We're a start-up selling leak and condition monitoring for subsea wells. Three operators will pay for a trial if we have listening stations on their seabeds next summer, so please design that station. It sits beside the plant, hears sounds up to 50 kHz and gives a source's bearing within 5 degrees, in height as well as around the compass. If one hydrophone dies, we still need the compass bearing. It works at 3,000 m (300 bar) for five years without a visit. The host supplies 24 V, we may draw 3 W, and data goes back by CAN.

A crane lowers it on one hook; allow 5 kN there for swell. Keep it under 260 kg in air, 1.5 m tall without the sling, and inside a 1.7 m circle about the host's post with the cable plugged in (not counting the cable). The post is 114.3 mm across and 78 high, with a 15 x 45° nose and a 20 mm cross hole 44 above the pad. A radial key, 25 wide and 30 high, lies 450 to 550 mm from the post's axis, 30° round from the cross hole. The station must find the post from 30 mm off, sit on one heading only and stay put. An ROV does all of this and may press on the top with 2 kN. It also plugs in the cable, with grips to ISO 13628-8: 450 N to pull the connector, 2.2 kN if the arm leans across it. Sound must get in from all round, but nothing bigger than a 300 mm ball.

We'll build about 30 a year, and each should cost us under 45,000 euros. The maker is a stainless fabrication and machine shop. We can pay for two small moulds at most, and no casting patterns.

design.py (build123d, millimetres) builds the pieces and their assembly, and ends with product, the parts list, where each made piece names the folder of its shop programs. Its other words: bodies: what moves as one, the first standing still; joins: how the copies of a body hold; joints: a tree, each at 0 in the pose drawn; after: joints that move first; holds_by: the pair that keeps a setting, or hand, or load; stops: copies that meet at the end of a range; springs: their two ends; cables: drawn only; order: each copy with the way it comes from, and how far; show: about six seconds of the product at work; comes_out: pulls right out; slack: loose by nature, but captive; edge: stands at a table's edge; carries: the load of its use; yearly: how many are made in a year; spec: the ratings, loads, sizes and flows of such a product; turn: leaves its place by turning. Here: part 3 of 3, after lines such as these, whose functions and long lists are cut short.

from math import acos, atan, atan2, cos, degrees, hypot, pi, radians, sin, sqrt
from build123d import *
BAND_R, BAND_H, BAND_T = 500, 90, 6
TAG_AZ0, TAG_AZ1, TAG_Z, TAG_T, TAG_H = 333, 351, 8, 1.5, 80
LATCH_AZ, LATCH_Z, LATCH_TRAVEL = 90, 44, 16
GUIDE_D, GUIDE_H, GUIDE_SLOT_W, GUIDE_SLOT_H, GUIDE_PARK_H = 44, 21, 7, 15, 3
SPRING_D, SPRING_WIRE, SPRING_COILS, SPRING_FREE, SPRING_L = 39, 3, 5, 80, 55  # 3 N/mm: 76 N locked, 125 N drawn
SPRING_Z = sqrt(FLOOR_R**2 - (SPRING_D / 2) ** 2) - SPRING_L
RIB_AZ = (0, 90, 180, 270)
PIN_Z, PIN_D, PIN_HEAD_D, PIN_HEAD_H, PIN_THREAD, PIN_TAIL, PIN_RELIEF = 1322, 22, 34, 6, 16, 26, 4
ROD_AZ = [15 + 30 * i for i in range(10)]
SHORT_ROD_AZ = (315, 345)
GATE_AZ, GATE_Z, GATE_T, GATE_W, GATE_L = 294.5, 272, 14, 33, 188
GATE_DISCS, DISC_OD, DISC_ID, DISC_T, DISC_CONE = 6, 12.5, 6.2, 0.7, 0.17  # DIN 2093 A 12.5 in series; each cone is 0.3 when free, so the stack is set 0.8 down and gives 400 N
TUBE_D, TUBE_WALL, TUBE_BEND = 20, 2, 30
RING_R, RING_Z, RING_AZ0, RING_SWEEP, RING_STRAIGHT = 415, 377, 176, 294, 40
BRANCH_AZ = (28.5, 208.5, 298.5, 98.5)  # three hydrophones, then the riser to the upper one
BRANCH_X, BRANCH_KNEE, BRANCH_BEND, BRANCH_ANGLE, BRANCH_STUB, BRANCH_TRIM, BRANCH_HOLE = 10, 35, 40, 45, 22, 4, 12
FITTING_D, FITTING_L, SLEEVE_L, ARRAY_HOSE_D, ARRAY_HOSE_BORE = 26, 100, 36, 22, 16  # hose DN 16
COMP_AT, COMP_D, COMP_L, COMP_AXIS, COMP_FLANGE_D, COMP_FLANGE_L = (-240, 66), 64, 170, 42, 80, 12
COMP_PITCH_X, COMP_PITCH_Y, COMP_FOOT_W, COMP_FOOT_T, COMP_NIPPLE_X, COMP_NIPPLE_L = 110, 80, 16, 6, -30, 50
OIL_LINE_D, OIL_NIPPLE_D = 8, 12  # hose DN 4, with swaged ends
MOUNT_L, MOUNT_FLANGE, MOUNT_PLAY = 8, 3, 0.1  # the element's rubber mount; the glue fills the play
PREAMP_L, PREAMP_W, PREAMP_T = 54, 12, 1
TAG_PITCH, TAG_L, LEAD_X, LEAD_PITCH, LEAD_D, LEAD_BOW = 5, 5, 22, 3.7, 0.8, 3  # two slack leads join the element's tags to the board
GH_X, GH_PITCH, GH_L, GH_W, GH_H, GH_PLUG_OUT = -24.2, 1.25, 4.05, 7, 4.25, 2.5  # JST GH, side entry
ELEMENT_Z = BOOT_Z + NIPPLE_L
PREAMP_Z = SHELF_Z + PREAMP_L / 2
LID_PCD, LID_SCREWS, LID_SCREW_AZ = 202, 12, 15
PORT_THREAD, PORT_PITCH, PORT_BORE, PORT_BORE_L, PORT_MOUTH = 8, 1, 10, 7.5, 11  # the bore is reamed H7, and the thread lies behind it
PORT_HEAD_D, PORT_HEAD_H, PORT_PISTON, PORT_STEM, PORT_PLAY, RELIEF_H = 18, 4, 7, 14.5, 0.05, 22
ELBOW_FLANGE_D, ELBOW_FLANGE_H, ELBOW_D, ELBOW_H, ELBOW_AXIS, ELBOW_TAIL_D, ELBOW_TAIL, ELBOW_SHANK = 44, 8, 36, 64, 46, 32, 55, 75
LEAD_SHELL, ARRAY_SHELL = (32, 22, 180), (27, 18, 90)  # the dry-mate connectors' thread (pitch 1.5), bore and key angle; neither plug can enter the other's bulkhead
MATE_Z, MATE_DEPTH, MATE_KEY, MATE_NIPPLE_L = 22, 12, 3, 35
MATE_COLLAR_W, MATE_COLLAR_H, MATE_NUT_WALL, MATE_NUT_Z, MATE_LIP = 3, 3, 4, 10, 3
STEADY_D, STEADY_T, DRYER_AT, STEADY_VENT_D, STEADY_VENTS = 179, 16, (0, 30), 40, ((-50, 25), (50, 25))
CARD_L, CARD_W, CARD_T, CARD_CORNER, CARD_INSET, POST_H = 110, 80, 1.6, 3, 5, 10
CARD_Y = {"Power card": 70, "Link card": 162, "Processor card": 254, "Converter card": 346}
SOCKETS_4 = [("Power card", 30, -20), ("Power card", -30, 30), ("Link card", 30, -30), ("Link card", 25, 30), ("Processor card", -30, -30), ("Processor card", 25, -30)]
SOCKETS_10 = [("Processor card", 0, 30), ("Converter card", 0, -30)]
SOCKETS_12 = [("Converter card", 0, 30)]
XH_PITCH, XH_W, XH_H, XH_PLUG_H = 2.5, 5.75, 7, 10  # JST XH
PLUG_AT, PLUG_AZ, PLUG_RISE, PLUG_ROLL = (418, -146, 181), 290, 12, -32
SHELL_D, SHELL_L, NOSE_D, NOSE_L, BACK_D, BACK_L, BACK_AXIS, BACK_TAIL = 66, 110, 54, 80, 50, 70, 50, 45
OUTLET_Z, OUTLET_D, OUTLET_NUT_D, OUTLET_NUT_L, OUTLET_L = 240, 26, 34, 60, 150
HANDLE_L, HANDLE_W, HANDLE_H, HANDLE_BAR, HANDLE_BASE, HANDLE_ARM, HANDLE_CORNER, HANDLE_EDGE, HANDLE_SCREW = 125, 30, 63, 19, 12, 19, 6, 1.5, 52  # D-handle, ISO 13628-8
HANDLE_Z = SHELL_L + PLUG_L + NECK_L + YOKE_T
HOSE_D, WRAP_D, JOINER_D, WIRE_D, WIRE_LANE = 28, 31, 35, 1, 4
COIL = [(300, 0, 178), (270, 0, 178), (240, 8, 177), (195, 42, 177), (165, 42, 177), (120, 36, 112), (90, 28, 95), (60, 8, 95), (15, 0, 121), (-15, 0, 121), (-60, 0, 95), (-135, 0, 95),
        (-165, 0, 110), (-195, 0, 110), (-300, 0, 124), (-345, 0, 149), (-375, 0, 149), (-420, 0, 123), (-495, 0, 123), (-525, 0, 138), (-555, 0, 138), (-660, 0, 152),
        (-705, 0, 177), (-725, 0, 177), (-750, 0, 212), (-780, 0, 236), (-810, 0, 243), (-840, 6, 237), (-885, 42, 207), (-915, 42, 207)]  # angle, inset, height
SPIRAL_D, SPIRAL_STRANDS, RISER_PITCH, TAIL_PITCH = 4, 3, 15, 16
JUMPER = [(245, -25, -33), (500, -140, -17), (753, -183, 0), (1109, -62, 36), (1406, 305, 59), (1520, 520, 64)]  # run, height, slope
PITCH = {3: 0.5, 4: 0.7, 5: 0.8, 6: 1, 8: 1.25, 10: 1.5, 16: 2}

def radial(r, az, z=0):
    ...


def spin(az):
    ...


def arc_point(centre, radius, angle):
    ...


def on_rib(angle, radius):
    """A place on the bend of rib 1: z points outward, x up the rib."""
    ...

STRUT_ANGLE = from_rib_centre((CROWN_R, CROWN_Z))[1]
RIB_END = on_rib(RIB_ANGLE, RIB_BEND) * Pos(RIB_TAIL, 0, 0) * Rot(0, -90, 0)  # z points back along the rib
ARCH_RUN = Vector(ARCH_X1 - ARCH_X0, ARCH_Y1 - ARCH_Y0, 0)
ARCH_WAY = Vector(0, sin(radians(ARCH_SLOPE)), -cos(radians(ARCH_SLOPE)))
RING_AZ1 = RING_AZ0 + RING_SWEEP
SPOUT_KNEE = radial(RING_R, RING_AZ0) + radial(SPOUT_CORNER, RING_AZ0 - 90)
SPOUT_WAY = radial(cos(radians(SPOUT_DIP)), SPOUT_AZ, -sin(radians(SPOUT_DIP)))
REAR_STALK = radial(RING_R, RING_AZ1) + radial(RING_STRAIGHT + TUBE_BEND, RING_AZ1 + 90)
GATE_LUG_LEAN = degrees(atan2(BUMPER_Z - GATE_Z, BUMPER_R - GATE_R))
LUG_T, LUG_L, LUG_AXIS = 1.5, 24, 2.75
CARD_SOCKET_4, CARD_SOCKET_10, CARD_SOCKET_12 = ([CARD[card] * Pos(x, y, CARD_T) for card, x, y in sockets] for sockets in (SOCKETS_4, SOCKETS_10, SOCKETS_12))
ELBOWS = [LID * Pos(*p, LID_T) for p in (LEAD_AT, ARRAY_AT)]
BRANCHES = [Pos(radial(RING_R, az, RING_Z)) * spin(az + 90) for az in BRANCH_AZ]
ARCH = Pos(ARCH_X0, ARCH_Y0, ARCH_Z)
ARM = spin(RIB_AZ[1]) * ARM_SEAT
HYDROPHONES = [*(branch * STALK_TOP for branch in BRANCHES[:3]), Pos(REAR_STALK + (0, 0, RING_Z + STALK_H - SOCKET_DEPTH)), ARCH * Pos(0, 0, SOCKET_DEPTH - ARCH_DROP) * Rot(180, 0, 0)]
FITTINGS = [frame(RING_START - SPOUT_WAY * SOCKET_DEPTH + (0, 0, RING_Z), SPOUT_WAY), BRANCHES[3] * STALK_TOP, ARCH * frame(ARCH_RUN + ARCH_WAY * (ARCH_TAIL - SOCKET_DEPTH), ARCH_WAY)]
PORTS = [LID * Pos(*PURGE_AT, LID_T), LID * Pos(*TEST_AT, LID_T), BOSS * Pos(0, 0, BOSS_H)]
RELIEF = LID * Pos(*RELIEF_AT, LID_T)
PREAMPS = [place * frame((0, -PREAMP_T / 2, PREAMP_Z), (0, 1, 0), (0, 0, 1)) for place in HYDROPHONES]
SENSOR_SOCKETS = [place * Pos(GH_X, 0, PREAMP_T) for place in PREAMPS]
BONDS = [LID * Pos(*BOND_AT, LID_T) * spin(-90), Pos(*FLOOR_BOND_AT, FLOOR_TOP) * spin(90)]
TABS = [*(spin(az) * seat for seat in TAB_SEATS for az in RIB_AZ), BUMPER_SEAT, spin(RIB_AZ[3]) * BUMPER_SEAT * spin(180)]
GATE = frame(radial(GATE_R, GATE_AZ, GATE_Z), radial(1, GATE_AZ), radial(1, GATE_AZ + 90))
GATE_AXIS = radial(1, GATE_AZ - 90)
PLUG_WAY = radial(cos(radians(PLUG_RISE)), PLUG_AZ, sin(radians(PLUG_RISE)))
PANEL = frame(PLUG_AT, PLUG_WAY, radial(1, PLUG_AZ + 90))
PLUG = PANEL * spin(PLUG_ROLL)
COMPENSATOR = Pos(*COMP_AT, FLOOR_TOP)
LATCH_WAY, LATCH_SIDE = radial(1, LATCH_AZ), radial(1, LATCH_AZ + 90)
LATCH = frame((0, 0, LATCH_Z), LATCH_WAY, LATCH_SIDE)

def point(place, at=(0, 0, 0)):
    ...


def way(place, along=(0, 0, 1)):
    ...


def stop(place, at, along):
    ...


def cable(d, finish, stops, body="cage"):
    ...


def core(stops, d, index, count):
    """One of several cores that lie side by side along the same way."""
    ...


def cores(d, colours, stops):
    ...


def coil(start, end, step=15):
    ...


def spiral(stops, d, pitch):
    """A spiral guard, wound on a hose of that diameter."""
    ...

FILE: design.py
def in_ring(start, lane):
    """A wire's way round the manifold, from an azimuth to the outlet."""
    out, up = arc_point((0, 0), WIRE_LANE, 90 + 72 * lane)
    start = RING_AZ0 + (start - RING_AZ0) % 360
    steps = max(2, round((start - RING_AZ0) / 15))
    return [(radial(RING_R + out, az, RING_Z + up), radial(1, az - 90)) for az in (start + (RING_AZ0 - start) * i / steps for i in range(steps + 1))]


def down_branch(i, lane):
    centre = (BRANCH_X - BRANCH_BEND, BRANCH_KNEE)
    x, z = arc_point(centre, BRANCH_BEND, -BRANCH_ANGLE)
    return [stop(BRANCHES[i], (BRANCH_X, 0, BRANCH_KNEE), (0, 0, -1)), stop(BRANCHES[i], (x, 0, z), (-1, 0, -1)), *in_ring(BRANCH_AZ[i] - 4, lane)]


TAIL = [stop(PANEL, (-BACK_TAIL, 0, -BACK_AXIS), (-1, 0, 0)), (Vector(235, -200, 174), radial(1, 226))]
LEAD_HOSE = [*TAIL, *coil(COIL[0][0], COIL[-1][0]), (Vector(-262, 254, 222), radial(1, 50, 0.07)), stop(ELBOWS[0], (ELBOW_TAIL, 0, ELBOW_AXIS), (-1, 0, 0))]
ARRAY_HOSE = [stop(FITTINGS[0], (0, 0, FITTING_L), (0, 0, 1)), (Vector(-190, 270, 312), radial(1, 38, -0.25)), stop(ELBOWS[1], (ELBOW_TAIL, 0, ELBOW_AXIS), (-1, 0, 0))]
RISER_HOSE = [stop(FITTINGS[2], (0, 0, FITTING_L), (0, 0, 1)), (Vector(-72, 432, 815), Vector(0.03, 0.05, -1).normalized()), stop(FITTINGS[1], (0, 0, FITTING_L), (0, 0, -1))]
OIL_LINE = [stop(ELBOWS[1], (0, -MATE_NIPPLE_L, ELBOW_AXIS), (0, -1, 0)), (Vector(-20, 332, 190), radial(1, 187, -0.1)), (Vector(-165, 280, 165), radial(1, 222, -0.25)),
            stop(COMPENSATOR, (COMP_NIPPLE_X, COMP_NIPPLE_L, COMP_AXIS), (0, -1, 0))]
OUTLET = stop(PLUG, (OUTLET_L, 0, OUTLET_Z), (1, 0, 0))
JUMPER_HOSE = [OUTLET, *((Vector(OUTLET[0].X, OUTLET[0].Y, z) + radial(run, PLUG_AZ + 90), radial(cos(radians(slope)), PLUG_AZ + 90, sin(radians(slope)))) for run, z, slope in JUMPER)]
PINS = [[stop(place, (-GH_L / 2 - GH_PLUG_OUT, GH_PITCH * side, GH_H / 2), (-1, 0, 0)) for side in (1, 0, -1)] for place in SENSOR_SOCKETS]
ARCH_TURN = TUBE_BEND * sqrt((1 - ARCH_RUN.normalized().dot(ARCH_WAY)) / (1 + ARCH_RUN.normalized().dot(ARCH_WAY)))
IN_ARCH = [stop(ARCH, (0, 0, -TUBE_BEND), (0, 0, 1)), stop(ARCH, ARCH_RUN.normalized() * TUBE_BEND, ARCH_RUN), stop(ARCH, ARCH_RUN - ARCH_RUN.normalized() * ARCH_TURN, ARCH_RUN), stop(ARCH, ARCH_RUN + ARCH_WAY * ARCH_TURN, ARCH_WAY)]
IN_SPOUT = [(SPOUT_KNEE + along * (TUBE_BEND / 2 * side) + (0, 0, RING_Z), along) for along, side in ((radial(1, RING_AZ0 - 90), -1), (SPOUT_WAY, 1))]
IN_REAR = [(REAR_STALK + (0, 0, RING_Z + TUBE_BEND), (0, 0, -1)), (REAR_STALK + radial(TUBE_BEND, RING_AZ1 - 90, RING_Z), radial(1, RING_AZ1 - 90)), *in_ring(RING_AZ1, 3)]
WIRES = [*(down_branch(i, lane) for i, lane in enumerate((2, 0, 1))), IN_REAR, [*IN_ARCH, *RISER_HOSE, *down_branch(3, 4)]]


def element_lead(n, side):
    """From a tag of the element, in a slack bow, down into its hole in the preamplifier."""
    tip = ELEMENT_Z - MOUNT_L - TAG_L - PREAMP_Z
    return [stop(PREAMPS[n], (tip, side * TAG_PITCH / 2, PREAMP_T + 0.25), (-1, 0, 0)), stop(PREAMPS[n], (LEAD_X + LEAD_BOW, side * LEAD_PITCH / 2, PREAMP_T + LEAD_BOW), (-1, 0, 0)),
            stop(PREAMPS[n], (LEAD_X, side * LEAD_PITCH / 2, PREAMP_T), (0, 0, -1))]


def jumper_wire(a, b, rise):
    """From one card's plug over to the next."""
    p, q, up = point(a, (0, 0, XH_PLUG_H)), point(b, (0, 0, XH_PLUG_H)), way(a)
    run = (q - p).normalized()
    over = [((p + q) / 2 + up * rise, run)] if (q - p).length < 2.5 * rise else [(p + (up + run) * rise, run), (q + (up - run) * rise, run)]
    return [(p, up), *over, (q, -up)]


def pigtail(elbow, plug, bend, aside=0):
    """From a penetrator's inner end along the tray and down into a card's plug."""
    (p, run), q, up = stop(elbow, (aside, 0, -ELBOW_SHANK), (0, 0, -1)), point(plug, (0, 0, XH_PLUG_H)), way(plug)
    return [(p, run), (q + up * (p - q).dot(up) - run * bend, run), (q, -up)]


def names(piece, *numbers):
    return [f"{piece}-{n}" for n in numbers]


def every(piece, count):
    return names(piece, *range(1, count + 1))


def put(copies, come, travel):
    return {"put": [copies] if isinstance(copies, str) else copies, "from": [round(v, 4) for v in Vector(come).normalized()], "travel": travel}


def first(copy):
    return {"put": [copy]}


def made(name, material, finish, **more):
    return {name: {"folder": name.lower().replace(" ", "_"), "material": material, "finish": finish, **more}}


def fastener(name, size):
    return {name: {"bought": size, "material": STEEL, "finish": "stainless steel"}}


def thread(male, d, pitch, z0, z1):
    return {"male": male, "d": d, "pitch": pitch, "from": [0, 0, z0], "to": [0, 0, z1]}


STEEL, TITANIUM, ACETAL, BARE = "stainless steel 316", "titanium grade 2", "acetal (POM)", "stainless steel"
PICKLED = "#7d7876 stainless steel"
YELLOW, ORANGE, ORANGE_PLASTIC, ORANGE_HOSE = "#f0bc14 paint", "#ea5226 paint", "#ea5226 plastic", "#dc4a22 rubber"
WET_MATE = "wet-mate ROV connector, 7 ways, 30 A, 300 bar, with its own latch"
LEAD_MATE = "dry-mate connector for oil-filled hose, shell M32x1.5, 6 ways, 3 A, keyed, 300 bar: bulkhead M20x1.5 for two O-rings, with pins, elbow plug and nut"
ARRAY_MATE = "dry-mate connector for oil-filled hose, shell M27x1.5, 12 ways, 1 A, keyed, 300 bar: bulkhead M20x1.5 for two O-rings, with sockets, elbow plug with an oil port, and nut"
GH_3 = "JST GH connector, 3 ways, 1 A, keyed and latched"
XH_4, XH_10, XH_12 = (f"JST XH connector, {ways} ways, 3 A, keyed" for ways in (4, 10, 12))
PORT_SCREW, BULKHEAD_SCREW = thread(True, PORT_THREAD, PORT_PITCH, -PORT_PISTON, -PORT_STEM), thread(True, 20, 1.5, -50, -ELBOW_SHANK)
TOP, BOTTOM, REAR, FRONT = (0, 0, 1), (0, 0, -1), (0, 1, 0), (0, -1, 0)
RODS = [*zip(every("Guard rod", 10), ROD_AZ), *zip(every("Short guard rod", 2), SHORT_ROD_AZ)]
SOCKET_JOINS = [[f"{size} socket-{i}", f"{card}-1", "solder"] for size, sockets in (("Small", SOCKETS_4), ("Wide", SOCKETS_10), ("Channel", SOCKETS_12)) for i, (card, x, y) in enumerate(sockets, 1)]


def hydrophone_steps(n):
    """Board and element go into the body with their leads soldered. The plug, which is on the stalk's cores, is mated last."""
    up, out = way(HYDROPHONES[n - 1]), way(PREAMPS[n - 1])
    return [{"group": f"preamplifier {n}", "steps": [first(f"Preamplifier-{n}"), put(f"Sensor socket-{n}", out, 10)]},
            {"group": f"sensor {n}", "steps": [first(f"Ceramic element-{n}"), put(f"Element mount-{n}", -up, 20)]},
            {"group": f"hydrophone {n}", "steps": [first(f"Hydrophone body-{n}"), put(f"@preamplifier {n}", up, 80), put(f"@sensor {n}", up, 20), put(f"Preamplifier screw-{n}", out, 15), put(f"Boot-{n}", up, 60), put(f"Boot ferrule-{n}", up, 110),
                                                    put(f"Body O-ring-{2 * n}", -up, 40), put(f"Body O-ring-{2 * n - 1}", -up, 30), put(f"Sensor plug-{n}", -up, 10)]},
            put(f"@hydrophone {n}", up, 65), put(f"Lock screw-{n}", way(HYDROPHONES[n - 1], (1, 0, 0)), 15)]


def card_steps(card):
    sockets = [join[0] for join in SOCKET_JOINS if join[1] == f"{card}-1"]
    return [{"group": card, "steps": [first(f"{card}-1"), *(put([s, s.replace("socket", "plug")], TOP, 15) for s in sockets)]}, put(f"@{card}", TOP, 40)]


def penetrator_steps(n, bulkhead):
    return [{"group": f"penetrator {n}", "steps": [first(bulkhead), put(f"Penetrator piston O-ring-{n}", FRONT, 80)]}, put(f"@penetrator {n}", REAR, 85)]

def port_steps(n, fitting):
    up = way([*PORTS, RELIEF][n - 1])
    return [{"group": f"port {n}", "steps": [first(fitting), put(f"Port face O-ring-{n}", -up, 20), put(f"Port O-ring-{n}", -up, 15)]}, put(f"@port {n}", up, 20)]


product = {
    "name": "Subsea acoustic listening station in a guard cage",
    "yearly": 30,
    "pieces": {
        **made("Base band", STEEL, YELLOW, inside="#2a2b2e paint"), **made("Floor", STEEL, "#2a2b2e paint"), **made("Seat socket", STEEL, "#2a2b2e paint"), **made("Tag plate", STEEL, PICKLED), **made("Plug panel", STEEL, PICKLED),
        **made("Latch guide", STEEL, YELLOW), **made("Latch bolt", STEEL, BARE), **made("Latch handle", STEEL, ORANGE), **made("Latch collar", STEEL, BARE), **made("Latch spring", STEEL, BARE),
        **made("Rib", STEEL, PICKLED), **made("Rib foot", STEEL, PICKLED), **made("Hub", STEEL, YELLOW), **made("Lug cheek", STEEL, ORANGE), **made("Lifting pin", STEEL, ORANGE), **made("Bobbin", STEEL, BARE),
        **made("Crown strut", STEEL, BARE), **made("Crown ring", STEEL, ORANGE),
        **made("Guard rod", STEEL, BARE), **made("Short guard rod", STEEL, BARE), **made("Shoulder hoop", STEEL, BARE), **made("Top hoop", STEEL, BARE), **made("Bumper bar", STEEL, BARE), **made("Guard rail", STEEL, BARE),
        **made("Guard tab", STEEL, BARE), **made("Gate lug", STEEL, BARE), **made("Gate", ACETAL, ORANGE_PLASTIC),
        **made("Manifold", STEEL, BARE), **made("Branch stalk", STEEL, BARE), **made("Arched stalk", STEEL, BARE), **made("Arch arm", STEEL, BARE), **made("Fill boss", STEEL, BARE), **made("Hose tail", STEEL, BARE),
        **made("Hose sleeve", STEEL, BARE, set=True), **made("Clamp bracket", STEEL, BARE), **made("Clamp jaw", STEEL, BARE), **made("Clamp pad", "rubber EPDM", "black rubber"),
        **made("Hydrophone socket", STEEL, BARE), **made("Hydrophone body", STEEL, BARE), **made("Boot ferrule", STEEL, BARE, set=True), **made("Preamplifier", "FR4", "green"),
        **made("Boot", "TPU", "clear"),
        **made("Element mount", "rubber NBR", "black rubber"),
        **made("Canister tube", TITANIUM, "#d3d7e0 paint"), **made("Canister cap", TITANIUM, "titanium"), **made("Lid", TITANIUM, "titanium"),
        **made("Chassis", "aluminium 5052-H32", "aluminium"), **made("Chassis steady", ACETAL, "white plastic"),
        **made("Power card", "FR4", "green"), **made("Link card", "FR4", "green"), **made("Processor card", "FR4", "green"), **made("Converter card", "FR4", "green"),
        **made("Cradle web", ACETAL, "black plastic"), **made("Rear saddle", ACETAL, "black plastic"), **made("Strap", STEEL, BARE), **made("Strap liner", "rubber EPDM", "black rubber"),
        **made("Handle", ACETAL, ORANGE_PLASTIC),
        # Every screw goes in with medium thread-locker, which also keeps A4 from galling.
        **fastener("Foot bolt", "ISO4017 M10x25"), **fastener("Rod bolt", "ISO4017 M6x12"), **fastener("Tab screw", "ISO4762 M6x12"), **fastener("Arm screw", "ISO4762 M6x16"), **fastener("Bond screw", "ISO4762 M6x10"),
        **fastener("Foot washer", "ISO7089 M10"), **fastener("Gate washer", "ISO7089 M6"), **fastener("Pin washer", "ISO7089 M16"), **fastener("Pin nut", "ISO7040 M16"), **fastener("Gate bolt", "ISO4762 M6x80"), **fastener("Gate nut", "ISO7040 M6"),
        **fastener("Clamp screw", "ISO4762 M6x20"), **fastener("Lock screw", "ISO4762 M4x6"), **fastener("Lid screw", "ISO4762 M8x40"), **fastener("Penetrator nut", "ISO4035 M20x1.5"),
        **fastener("Chassis screw", "ISO4762 M5x16"), **fastener("Card screw", "ISO4762 M3x6"), **fastener("Saddle screw", "ISO4762 M10x35"), **fastener("Preamplifier screw", "ISO4762 M3x6"),
        **fastener("Strap stud", "ROD M8x170"), **fastener("Strap washer", "ISO7089 M8"), **fastener("Strap nut", "ISO7040 M8"), **fastener("Compensator screw", "ISO4762 M6x16"),
        **fastener("Receptacle screw", "ISO4762 M8x25"), **fastener("Handle screw", "ISO4762 M8x25"),
        **fastener("Tab washer", "ISO7089 M6"), **fastener("Anode bolt", "ISO4017 M8x16"), **fastener("Jack screw", "ISO4017 M8x60"),
        # The anodes protect the bare and the painted metal for seven years in deep, cold water. The floor's paint is masked under them and under every screw.
        # Dome, guard and straps are bolted to the base metal to metal, the manifold is clamped to the dome, and a braid joins the canister.
        "Anode": {"bought": "sacrificial anode, Al-Zn-In, 5 kg, on a stainless bar with holes 300 apart", "material": "aluminium", "finish": "aluminium", "grams": 5400},
        "Gate spring": {"bought": "disc spring DIN 2093 A, 12.5 x 6.2 x 0.7, 660 N, stainless", "material": STEEL, "finish": BARE, "grams": 0.51},
        "Latch pin": {"bought": "slotted spring pin ISO 8752 6 x 40, heavy duty, stainless", "material": STEEL, "finish": BARE, "grams": 5.3},
        "Compensator": {"bought": "subsea oil compensator, rolling diaphragm, 150 ml, sprung to 0.3 to 0.6 bar over the sea, with a level rod and a relief valve at 1 bar", "material": STEEL, "finish": BARE, "grams": 1900},
        "Port O-ring": {"bought": "ORING 7.5x1.5", "material": "rubber NBR"},
        "Port face O-ring": {"bought": "ORING 12x1.5", "material": "rubber NBR"},
        "Lid O-ring": {"bought": "ORING 175x5", "material": "rubber NBR"},
        "Body O-ring": {"bought": "ORING 16x2", "material": "rubber NBR"},
        "Penetrator O-ring": {"bought": "ORING 28x3", "material": "rubber NBR"},
        "Penetrator piston O-ring": {"bought": "ORING 20x2", "material": "rubber NBR"},
        "Sling": {"bought": "polyester round sling EN 1492-2, 1 t, violet", "material": "webbing", "finish": "#5a48b4 fabric", "grams": 250},
        "Ceramic element": {"bought": "piezoceramic hydrophone element, 10 nF, potted on a sealed two-tag header", "material": "ceramic", "finish": "#16302b plastic", "grams": 25},
        "Penetrator": {"bought": LEAD_MATE, "material": TITANIUM, "finish": "titanium", "grams": 195, "threads": [BULKHEAD_SCREW, thread(True, LEAD_SHELL[0], 1.5, ELBOW_FLANGE_H, MATE_Z)]},
        "Hose plug": {"bought": LEAD_MATE, "material": TITANIUM, "finish": "titanium", "grams": 260},
        "Plug nut": {"bought": LEAD_MATE, "material": TITANIUM, "finish": "titanium", "grams": 42, "threads": [thread(False, LEAD_SHELL[0], 1.5, MATE_NUT_Z, MATE_Z + MATE_COLLAR_H)]},
        "Array penetrator": {"bought": ARRAY_MATE, "material": TITANIUM, "finish": "titanium", "grams": 185, "threads": [BULKHEAD_SCREW, thread(True, ARRAY_SHELL[0], 1.5, ELBOW_FLANGE_H, MATE_Z)]},
        "Array plug": {"bought": ARRAY_MATE, "material": TITANIUM, "finish": "titanium", "grams": 255},
        "Array nut": {"bought": ARRAY_MATE, "material": TITANIUM, "finish": "titanium", "grams": 36, "threads": [thread(False, ARRAY_SHELL[0], 1.5, MATE_NUT_Z, MATE_Z + MATE_COLLAR_H)]},
        "Port plug": {"bought": "subsea vent plug M8x1 for two O-rings, 300 bar outside, hexagon socket 5", "material": TITANIUM, "finish": "titanium", "grams": 7.5, "threads": [PORT_SCREW]},
        "Relief valve": {"bought": "subsea pressure relief valve M8x1 for two O-rings, opens at 1 bar inside, 300 bar outside", "material": TITANIUM, "finish": "titanium", "grams": 22, "threads": [PORT_SCREW]},
        "Sensor socket": {"bought": GH_3, "material": "PA6", "finish": "white plastic", "grams": 0.15},
        "Sensor plug": {"bought": GH_3, "material": "PA6", "finish": "white plastic", "grams": 0.1},
        "Desiccator": {"bought": "screw-in silica gel desiccator M8", "material": "PC", "finish": "#d9a441 plastic", "grams": 22, "threads": [thread(True, 8, PITCH[8], 0, -STEADY_T)]},
        "Card post": {"bought": "brass board post M3, 10 high, with a 6 mm stud", "material": "brass", "finish": "brass", "grams": 2.2, "threads": [thread(True, 3, 0.5, 0, -6), thread(False, 3, 0.5, POST_H, POST_H - 6)]},
        "Small socket": {"bought": XH_4, "material": "PA6", "finish": "white plastic", "grams": 0.5},
        "Small plug": {"bought": XH_4, "material": "PA6", "finish": "white plastic", "grams": 0.4},
        "Wide socket": {"bought": XH_10, "material": "PA6", "finish": "white plastic", "grams": 1.2},
        "Wide plug": {"bought": XH_10, "material": "PA6", "finish": "white plastic", "grams": 1},
        "Channel socket": {"bought": XH_12, "material": "PA6", "finish": "white plastic", "grams": 1.4},
        "Channel plug": {"bought": XH_12, "material": "PA6", "finish": "white plastic", "grams": 1.2},
        "Bond lug": {"bought": "ring terminal 6 mm2, M6, stainless", "material": STEEL, "finish": BARE, "grams": 3},
        "Receptacle": {"bought": WET_MATE, "material": TITANIUM, "finish": "titanium", "grams": 1700},
        "Plug": {"bought": WET_MATE, "material": TITANIUM, "finish": "titanium", "grams": 2600},
    },
    "bodies": {"cage": ["Floor-1"], "sling": ["Sling-1"], "gate": ["Gate-1", "Gate bolt-1", "Gate nut-1", *every("Gate washer", 2), *every("Gate spring", GATE_DISCS)], "plug": ["Plug-1", "Handle-1", *every("Handle screw", 2)],
               "latch": ["Latch bolt-1", "Latch handle-1", "Latch collar-1", *every("Latch pin", 2)]},
    "joins": [  # all welds are TIG; the band is welded to the floor from below, which leaves the corner free for the feet
        *([copy, "Floor-1", "weld"] for copy in ("Base band-1", "Seat socket-1", "Plug panel-1")), ["Tag plate-1", "Base band-1", "weld"],
        ["Latch guide-1", "Base band-1", "weld"], ["Latch handle-1", "Latch bolt-1", "weld"], *([copy, "Latch bolt-1", "press"] for copy in every("Latch pin", 2)), ["Latch pin-1", "Latch collar-1", "press"],
        *([f"Strap stud-{n}", f"Strap-{(n + 1) // 2}", "weld"] for n in range(1, 5)),
        *([f"Rib-{n}", other, "weld"] for n in range(1, 5) for other in ("Hub-1", f"Rib foot-{n}", f"Crown strut-{n}", f"Clamp bracket-{n}")),
        *([copy, "Crown ring-1", "weld"] for copy in every("Crown strut", 4)), *([copy, "Hub-1", "weld"] for copy in every("Lug cheek", 2)),
        *([copy, hoop, "weld"] for copy, az in RODS for hoop in ("Shoulder hoop-1", "Top hoop-1")),  # a fillet runs all round each crossing
        *([copy, bar, "weld"] for copy, az in RODS[-3:] for bar in ("Bumper bar-1", "Guard rail-1")),
        *([copy, hoop, "weld"] for copy, hoop in zip(every("Guard tab", 10), ["Shoulder hoop-1"] * 4 + ["Top hoop-1"] * 4 + ["Bumper bar-1"] * 2)), ["Gate lug-1", "Bumper bar-1", "weld"],
        *([copy, "Manifold-1", "weld"] for copy in (*every("Branch stalk", 4), "Hydrophone socket-4", "Hose tail-1")),
        *([f"Branch stalk-{n}", copy, "weld"] for n, copy in enumerate((*every("Hydrophone socket", 3), "Hose tail-2"), 1)),
        *([copy, "Arched stalk-1", "weld"] for copy in ("Arch arm-1", "Fill boss-1", "Hydrophone socket-5", "Hose tail-3")),
        ["Canister cap-1", "Canister tube-1", "weld"], *([f"Hose sleeve-{n}", f"Hose tail-{n}", "crimp"] for n in (1, 2, 3)),
        *([f"{a}-{n}", f"{b}-{n}", how] for n in range(1, 6) for a, b, how in (("Sensor socket", "Preamplifier", "solder"), ("Ceramic element", "Element mount", "glue"),
                                                                               ("Element mount", "Hydrophone body", "glue"), ("Boot ferrule", "Boot", "crimp"))),
        *([f"Boot-{n}", f"Hydrophone body-{n}", "crimp"] for n in range(1, 6)),
        *SOCKET_JOINS, *([f"Strap liner-{n}", f"Strap-{n}", "glue"] for n in (1, 2)), *([f"Clamp pad-{n}", f"Clamp jaw-{n}", "glue"] for n in range(1, 5)),
        *([copy, "Lid-1", "press"] for copy in every("Lid O-ring", 2)),
    ],
    "joints": [  # none is powered: the crane works the sling, a work vehicle's arm the gate, the plug and the latch
        {"name": "sling swing", "type": "hinge", "on": "cage", "moves": "sling", "at": [0, 0, PIN_Z], "axis": [0, 1, 0], "range": [-94, 94], "slack": True, "holds_by": "load"},
        {"name": "gate", "type": "hinge", "on": "cage", "moves": "gate", "at": list(GATE.position), "axis": list(GATE_AXIS), "range": [0, 180], "holds_by": ["Gate-1", "Gate lug-1"]},
        {"name": "plug", "type": "slide", "on": "cage", "moves": "plug", "at": list(point(PANEL, (0, 0, SHELL_L - NOSE_L / 2))), "axis": list(PLUG_WAY), "range": [0, 200], "comes_out": True, "holds_by": ["Plug-1", "Receptacle-1"]},
        {"name": "latch", "type": "turn-slide", "on": "cage", "moves": "latch", "at": list(point(LATCH, (0, 0, BAND_R))), "axis": list(LATCH_WAY), "range": {"slide": [0, LATCH_TRAVEL], "turn": [0, 90]}, "after": {"latch.slide": LATCH_TRAVEL}},
    ],
    "springs": [{"copy": "Latch spring-1", "from": ["latch", list(point(LATCH, (0, 0, SPRING_Z)))], "to": ["cage", list(point(LATCH, (0, 0, SPRING_Z + SPRING_L)))]}],
    "stops": [{"joint": "gate", "at": 0, "between": ["Gate-1", "Base band-1"]}, {"joint": "gate", "at": 180, "between": ["Gate-1", "Bumper bar-1"]}, {"joint": "plug", "at": 0, "between": ["Plug-1", "Receptacle-1"]},
              {"joint": "latch.slide", "at": 0, "between": ["Latch pin-2", "Latch guide-1"]}, {"joint": "latch.slide", "at": LATCH_TRAVEL, "between": ["Latch collar-1", "Base band-1"]}],
    # 24 V, 0.13 A from the host: jumper, plug, receptacle, coiled hose, hose plug and penetrator, power card (1 A fuse, two-way surge clamp, reverse diode, converter). The host switches it; nothing moves under power, so there is no stop button.
    # 5 V, 0.8 A at most, isolated, from the power card to the processor card, and on from there to the link card, the converter card and the five preamplifiers. The three cards make their own 3.3 V.
    # Hydrophones 1 to 5: three cores each (feed, signal, ground), inside stalks, manifold and hoses, to the array's plug and penetrator, and channels 1 to 5 of the converter card. In the elbow the grounds share two contacts.
    # Each feed, 5 mA, has its own 100 ohm resistor of 1 W. A short draws 50 mA and 0.25 W, and loses that channel only; with all five shorted the 5 V rail carries 0.75 A.
    # Data: five channels of 16 bits at 210 kHz go by SPI at 21 Mbit/s from the converter card to the processor card, 3.8 us in every 4.8. It works out spectra and bearings, and keeps the raw sound of each event on its memory card.
    # A ring buffer of 8 MB holds 4 s of that: 2 s from before an event, and 2 s for the memory card's pauses, which last 0.5 s at most.
    # Results, and recordings on request, go by CAN through the link card, the penetrator and the coiled hose to the host.
    "cables": [
        cable(HOSE_D, ORANGE_HOSE, JUMPER_HOSE, "plug"),
        cable(HOSE_D, ORANGE_HOSE, LEAD_HOSE),
        *spiral([*TAIL, *coil(300, 300)], HOSE_D, TAIL_PITCH),
        cable(WRAP_D, "black rubber", coil(285, 255)), cable(WRAP_D, BARE, coil(-780, -810)),
        *(cable(JOINER_D, BARE, coil(start, start - 4, 4)) for start in (-780, -806)),  # the joiner's swaged ends
        cable(OIL_LINE_D, "black rubber", OIL_LINE),
        *(cable(LEAD_D, f"{colour} plastic", element_lead(n, side)) for n in range(len(PREAMPS)) for side, colour in ((1, "white"), (-1, "black"))),
        cable(ARRAY_HOSE_D, ORANGE_HOSE, ARRAY_HOSE),
        cable(ARRAY_HOSE_D, ORANGE_HOSE, RISER_HOSE), *spiral(RISER_HOSE, ARRAY_HOSE_D, RISER_PITCH),
        *(cable(WIRE_D, f"{colour} plastic", [pins[i], *core([*wire, *IN_SPOUT, *ARRAY_HOSE], WIRE_D, i, 3)]) for pins, wire in zip(PINS, WIRES) for i, colour in enumerate(("red", "white", "black"))),
        *cores(1.6, ("red", "black"), pigtail(ELBOWS[0], CARD_SOCKET_4[0], 24, -3)),
        *cores(1.2, ("blue", "white", "green"), pigtail(ELBOWS[0], CARD_SOCKET_4[2], 30, 3)),
        cable(5, "grey plastic", pigtail(ELBOWS[1], CARD_SOCKET_12[0], 75)),
        *cores(1.6, ("red", "black"), jumper_wire(CARD_SOCKET_4[1], CARD_SOCKET_4[4], 20)),
        cable(4, "yellow plastic", jumper_wire(CARD_SOCKET_4[3], CARD_SOCKET_4[5], 16)),
        cable(5, "grey plastic", jumper_wire(CARD_SOCKET_10[0], CARD_SOCKET_10[1], 16)),
        cable(4, BARE, [stop(BONDS[0], (LUG_L, 0, LUG_AXIS), (1, 0, 0)), (point(BONDS[0], (LUG_L + 38, 0, LUG_AXIS + 2)), BOTTOM), stop(BONDS[1], (LUG_L, 0, LUG_AXIS), (-1, 0, 0))]),  # bonding braid
    ],
    # The band is wrapped round the floor, not lowered over it; each weldment is pickled and painted before anything is screwed to it; the sleeves are swaged with their hoses in them.
    # The feet are bolted to a copy of the floor while the ribs are welded on. The guard is tacked on its own dome and band, which are then drilled and tapped through it; its rods' feet spring out over the band.
    # The lead comes as one tested piece, with the receptacle and the hose plug; it is laid into the web's slots before the dome goes on.
    # Each boot is filled on its own: it stands mouth up, full of degassed castor oil, and the body is pushed in with its element down. A wire laid along the nipple lets the surplus out, and is drawn before the ferrule is swaged.
    # The array is wired and filled before it goes into the dome, with its plug and the compensator on their hoses. It lies in a vacuum tank with the fill boss open, so the hoses stay round at 1 mbar.
    # Warm, degassed castor oil is pumped in at the plug until it stands in a cup on the boss. Venting the tank drives it into every hydrophone's body, whichever way that points, and leaves under 0.01 ml of air in each, which the oil dissolves.
    # The boss is plugged, and the compensator is charged with 100 ml of its 150. The 1.02 litres shrink by 27 ml with depth and cold and swell by 22 ml in the sun, so the array's oil is always 0.3 bar or more above the sea, and a weep goes outward.
    # For service: take off the guard, undo the two plug nuts and the compensator's screws, and lift off the dome with the array. Undo the straps' nuts from below, and lift the canister out to jack its lid on the bench.
    "order": [
        first("Floor-1"), put("Base band-1", TOP, 100), put("Plug panel-1", TOP, 40), put("Tag plate-1", radial(1, (TAG_AZ0 + TAG_AZ1) / 2), 20), put("Seat socket-1", BOTTOM, 80), put("Latch guide-1", LATCH_WAY, 20),
        {"group": "latch", "steps": [first("Latch bolt-1"), put("Latch handle-1", LATCH_SIDE, 60), put("Latch pin-2", LATCH_SIDE, 40)]},
        {"group": "latch spring", "steps": [first("Latch collar-1"), put("Latch spring-1", LATCH_WAY, 45)]}, put("@latch spring", BOTTOM, 70), put("@latch", LATCH_WAY, 480), put("Latch pin-1", LATCH_SIDE, 45),
        put(["Cradle web-1", "Rear saddle-1"], TOP, 200), put(every("Saddle screw", 6), BOTTOM, 80), put("Bond lug-2", TOP, 20), put("Bond screw-2", TOP, 20),
        put(every("Anode", 3), BOTTOM, 80), put(every("Anode bolt", 6), BOTTOM, 80), put(every("Jack screw", 2), TOP, 70),
        {"group": "lid", "steps": [
            first("Lid-1"), put(every("Penetrator O-ring", 2), REAR, 10), *penetrator_steps(1, "Penetrator-1"), *penetrator_steps(2, "Array penetrator-1"), put(every("Penetrator nut", 2), FRONT, 25),
            put("Lid O-ring-2", FRONT, 35), put("Lid O-ring-1", FRONT, 20), put("Chassis-1", FRONT, 30), put(names("Chassis screw", 1, 2, 3), FRONT, 20),
            put("Chassis steady-1", FRONT, 20), put(names("Chassis screw", 4, 5, 6), REAR, 20), put("Desiccator-1", REAR, 20), put(every("Card post", 16), TOP, 20),
            *(step for card in CARD_Y for step in card_steps(card)), put(every("Card screw", 16), TOP, 15)]},
        {"group": "canister", "steps": [first("Canister tube-1"), put("Canister cap-1", FRONT, 40), put("@lid", REAR, 500), put(every("Lid screw", LID_SCREWS), REAR, 50),
                                        *port_steps(4, "Relief valve-1"), *port_steps(2, "Port plug-2"), *port_steps(1, "Port plug-1"), put("Bond lug-1", REAR, 20), put("Bond screw-1", REAR, 20)]},
        *({"group": f"strap {n}", "steps": [first(f"Strap-{n}"), put(names("Strap stud", 2 * n - 1, 2 * n), BOTTOM, 30), put(f"Strap liner-{n}", REAR, 35)]} for n in (1, 2)),
        put("@canister", TOP, 200), put("@strap 1", TOP, 290), put("@strap 2", TOP, 290), put(every("Strap washer", 4), BOTTOM, 25), put(every("Strap nut", 4), BOTTOM, 25),
        put("Receptacle-1", PLUG_WAY, 90), put(every("Receptacle screw", 4), PLUG_WAY, 30), put(["Hose plug-1", "Plug nut-1"], REAR, 20),
        {"group": "manifold", "steps": [first("Manifold-1"), put(every("Branch stalk", 4), TOP, 30), put([*every("Hydrophone socket", 4), "Hose tail-2"], TOP, 30), put("Hose tail-1", way(FITTINGS[0]), 30),
                                        put("Hose sleeve-1", way(FITTINGS[0]), 40), put("Hose sleeve-2", TOP, 40), *(step for n in range(1, 5) for step in hydrophone_steps(n))]},
        {"group": "arch", "steps": [first("Arched stalk-1"), put("Fill boss-1", TOP, 20), put("Arch arm-1", (1, 0, 0), 20), put("Hydrophone socket-5", BOTTOM, 30), put("Hose tail-3", ARCH_WAY, 30),
                                    put("Hose sleeve-3", ARCH_WAY, 40), *hydrophone_steps(5), *port_steps(3, "Port plug-3")]},
        {"group": "dome", "steps": [
            first("Hub-1"), put(every("Lug cheek", 2), TOP, 20), *(put(f"Rib-{n}", way(spin(az) * RIB_END), 50) for n, az in enumerate(RIB_AZ, 1)), put(every("Rib foot", 4), BOTTOM, 20),
            *(put(f"Clamp bracket-{n}", radial(-1, az), 30) for n, az in enumerate(RIB_AZ, 1)), *(put(f"Crown strut-{n}", way(spin(az) * on_rib(STRUT_ANGLE, 0)), 20) for n, az in enumerate(RIB_AZ, 1)), put("Crown ring-1", TOP, 110),
            put("@arch", way(ARM), 60), put(every("Arm screw", 2), way(ARM), 20), put("@manifold", BOTTOM, 540),
            *({"group": f"jaw {n}", "steps": [first(f"Clamp jaw-{n}"), put(f"Clamp pad-{n}", TOP, 30)]} for n in range(1, 5)),
            *({"put": [f"@jaw {n}"], "path": [[0, 0, -40], list(radial(-100, az)), [0, 0, -300]]} for n, az in enumerate(RIB_AZ, 1)),
            *({"put": names("Clamp screw", 2 * n - 1, 2 * n), "path": [[0, 0, 30], list(radial(-100, az)), [0, 0, -380]]} for n, az in enumerate(RIB_AZ, 1))]},
        put("@dome", TOP, 300), put(every("Foot washer", 8), TOP, 10), put(every("Foot bolt", 8), TOP, 35), put(["Array plug-1", "Array nut-1"], REAR, 20),
        {"put": ["Compensator-1"], "path": [[0, 0, 150], [-350, 350, 0]]}, {"put": every("Compensator screw", 4), "path": [[0, 0, 170], [-400, 400, 0]]},
        {"group": "guard", "steps": [
            first("Shoulder hoop-1"), *(put(copy, radial(1, az), 40) for copy, az in RODS), put("Top hoop-1", TOP, 30), put(["Bumper bar-1", "Guard rail-1"], radial(-1, SHORT_ROD_AZ[0]), 60),
            *(put(f"Guard tab-{n}", way(place, (-1, 0, 0)), 15) for n, place in enumerate(TABS, 1)), put("Gate lug-1", radial(-cos(radians(GATE_LUG_LEAN)), GATE_AZ, -sin(radians(GATE_LUG_LEAN))), 20)]},
        put("@guard", TOP, 1320), *(put(f"Tab {piece}-{n}", way(place), 20) for n, place in enumerate(TABS, 1) for piece in ("washer", "screw")), *(put(f"Rod bolt-{n}", radial(1, az), 20) for n, az in enumerate(ROD_AZ, 1)),
        put("Gate-1", radial(1, GATE_AZ), 30), put("Gate washer-1", -GATE_AXIS, 10), put("Gate bolt-1", -GATE_AXIS, 90), put("Gate washer-2", GATE_AXIS, 25),
        *(put(copy, GATE_AXIS, 25) for copy in every("Gate spring", GATE_DISCS)), put("Gate nut-1", GATE_AXIS, 20),
        {"group": "sling", "steps": [first("Bobbin-1"), put("Sling-1", REAR, 50)]}, put("@sling", TOP, 60), put("Lifting pin-1", FRONT, 110), put("Pin washer-1", REAR, 35), put("Pin nut-1", REAR, 35),
        {"group": "plug", "steps": [first("Plug-1"), put("Handle-1", PLUG_WAY, 20), put(every("Handle screw", 2), -PLUG_WAY, 30)]}, put("@plug", PLUG_WAY, 100),
    ],
    "show": [{"move": {"sling swing": -12, "latch.slide": LATCH_TRAVEL}, "seconds": 0.6}, {"move": {"sling swing": 94, "latch.slide": 0}, "seconds": 1.1}, {"move": {"gate": 110}, "seconds": 0.8}, {"move": {"plug": 180}, "seconds": 1},
             {"move": {"plug": 0, "gate": 0}, "seconds": 1}, {"move": {"latch.slide": LATCH_TRAVEL}, "seconds": 0.4}, {"move": {"latch.turn": 90}, "seconds": 0.5},
             {"move": {"sling swing": 0, "latch.slide": GUIDE_SLOT_H - GUIDE_PARK_H}, "seconds": 0.9}],
    "edge": [1, 0, 650],
    "carries": [{"on": ["Crown ring-1"], "newtons": 2000}],  # a work vehicle bears on the crown as it seats the station
    "spec": {
        "grams": 230000,  # in air, with hoses and oil; an estimate
        "volts": 24, "watts": 3,
        "ip": 68,
        "loads": [{"on": "Bobbin-1", "newtons": 5000, "way": [0, 0, 1]},  # twice its weight, when lifted in a swell; its own inertia takes the pull
                  {"on": "Handle-1", "newtons": 450, "way": list(PLUG_WAY)},  # the pull that unmates the plug
                  {"on": "Latch handle-1", "newtons": 450, "way": list(LATCH_WAY)},  # the same arm draws the latch against its stop
                  {"on": "Receptacle-1", "newtons": 2200, "way": [0, 0, -1], "at": list(point(PLUG, (0, 0, HANDLE_Z + HANDLE_H - HANDLE_BAR / 2)))}],  # a manipulator bears on the handle, ISO 13628-8
    },
}
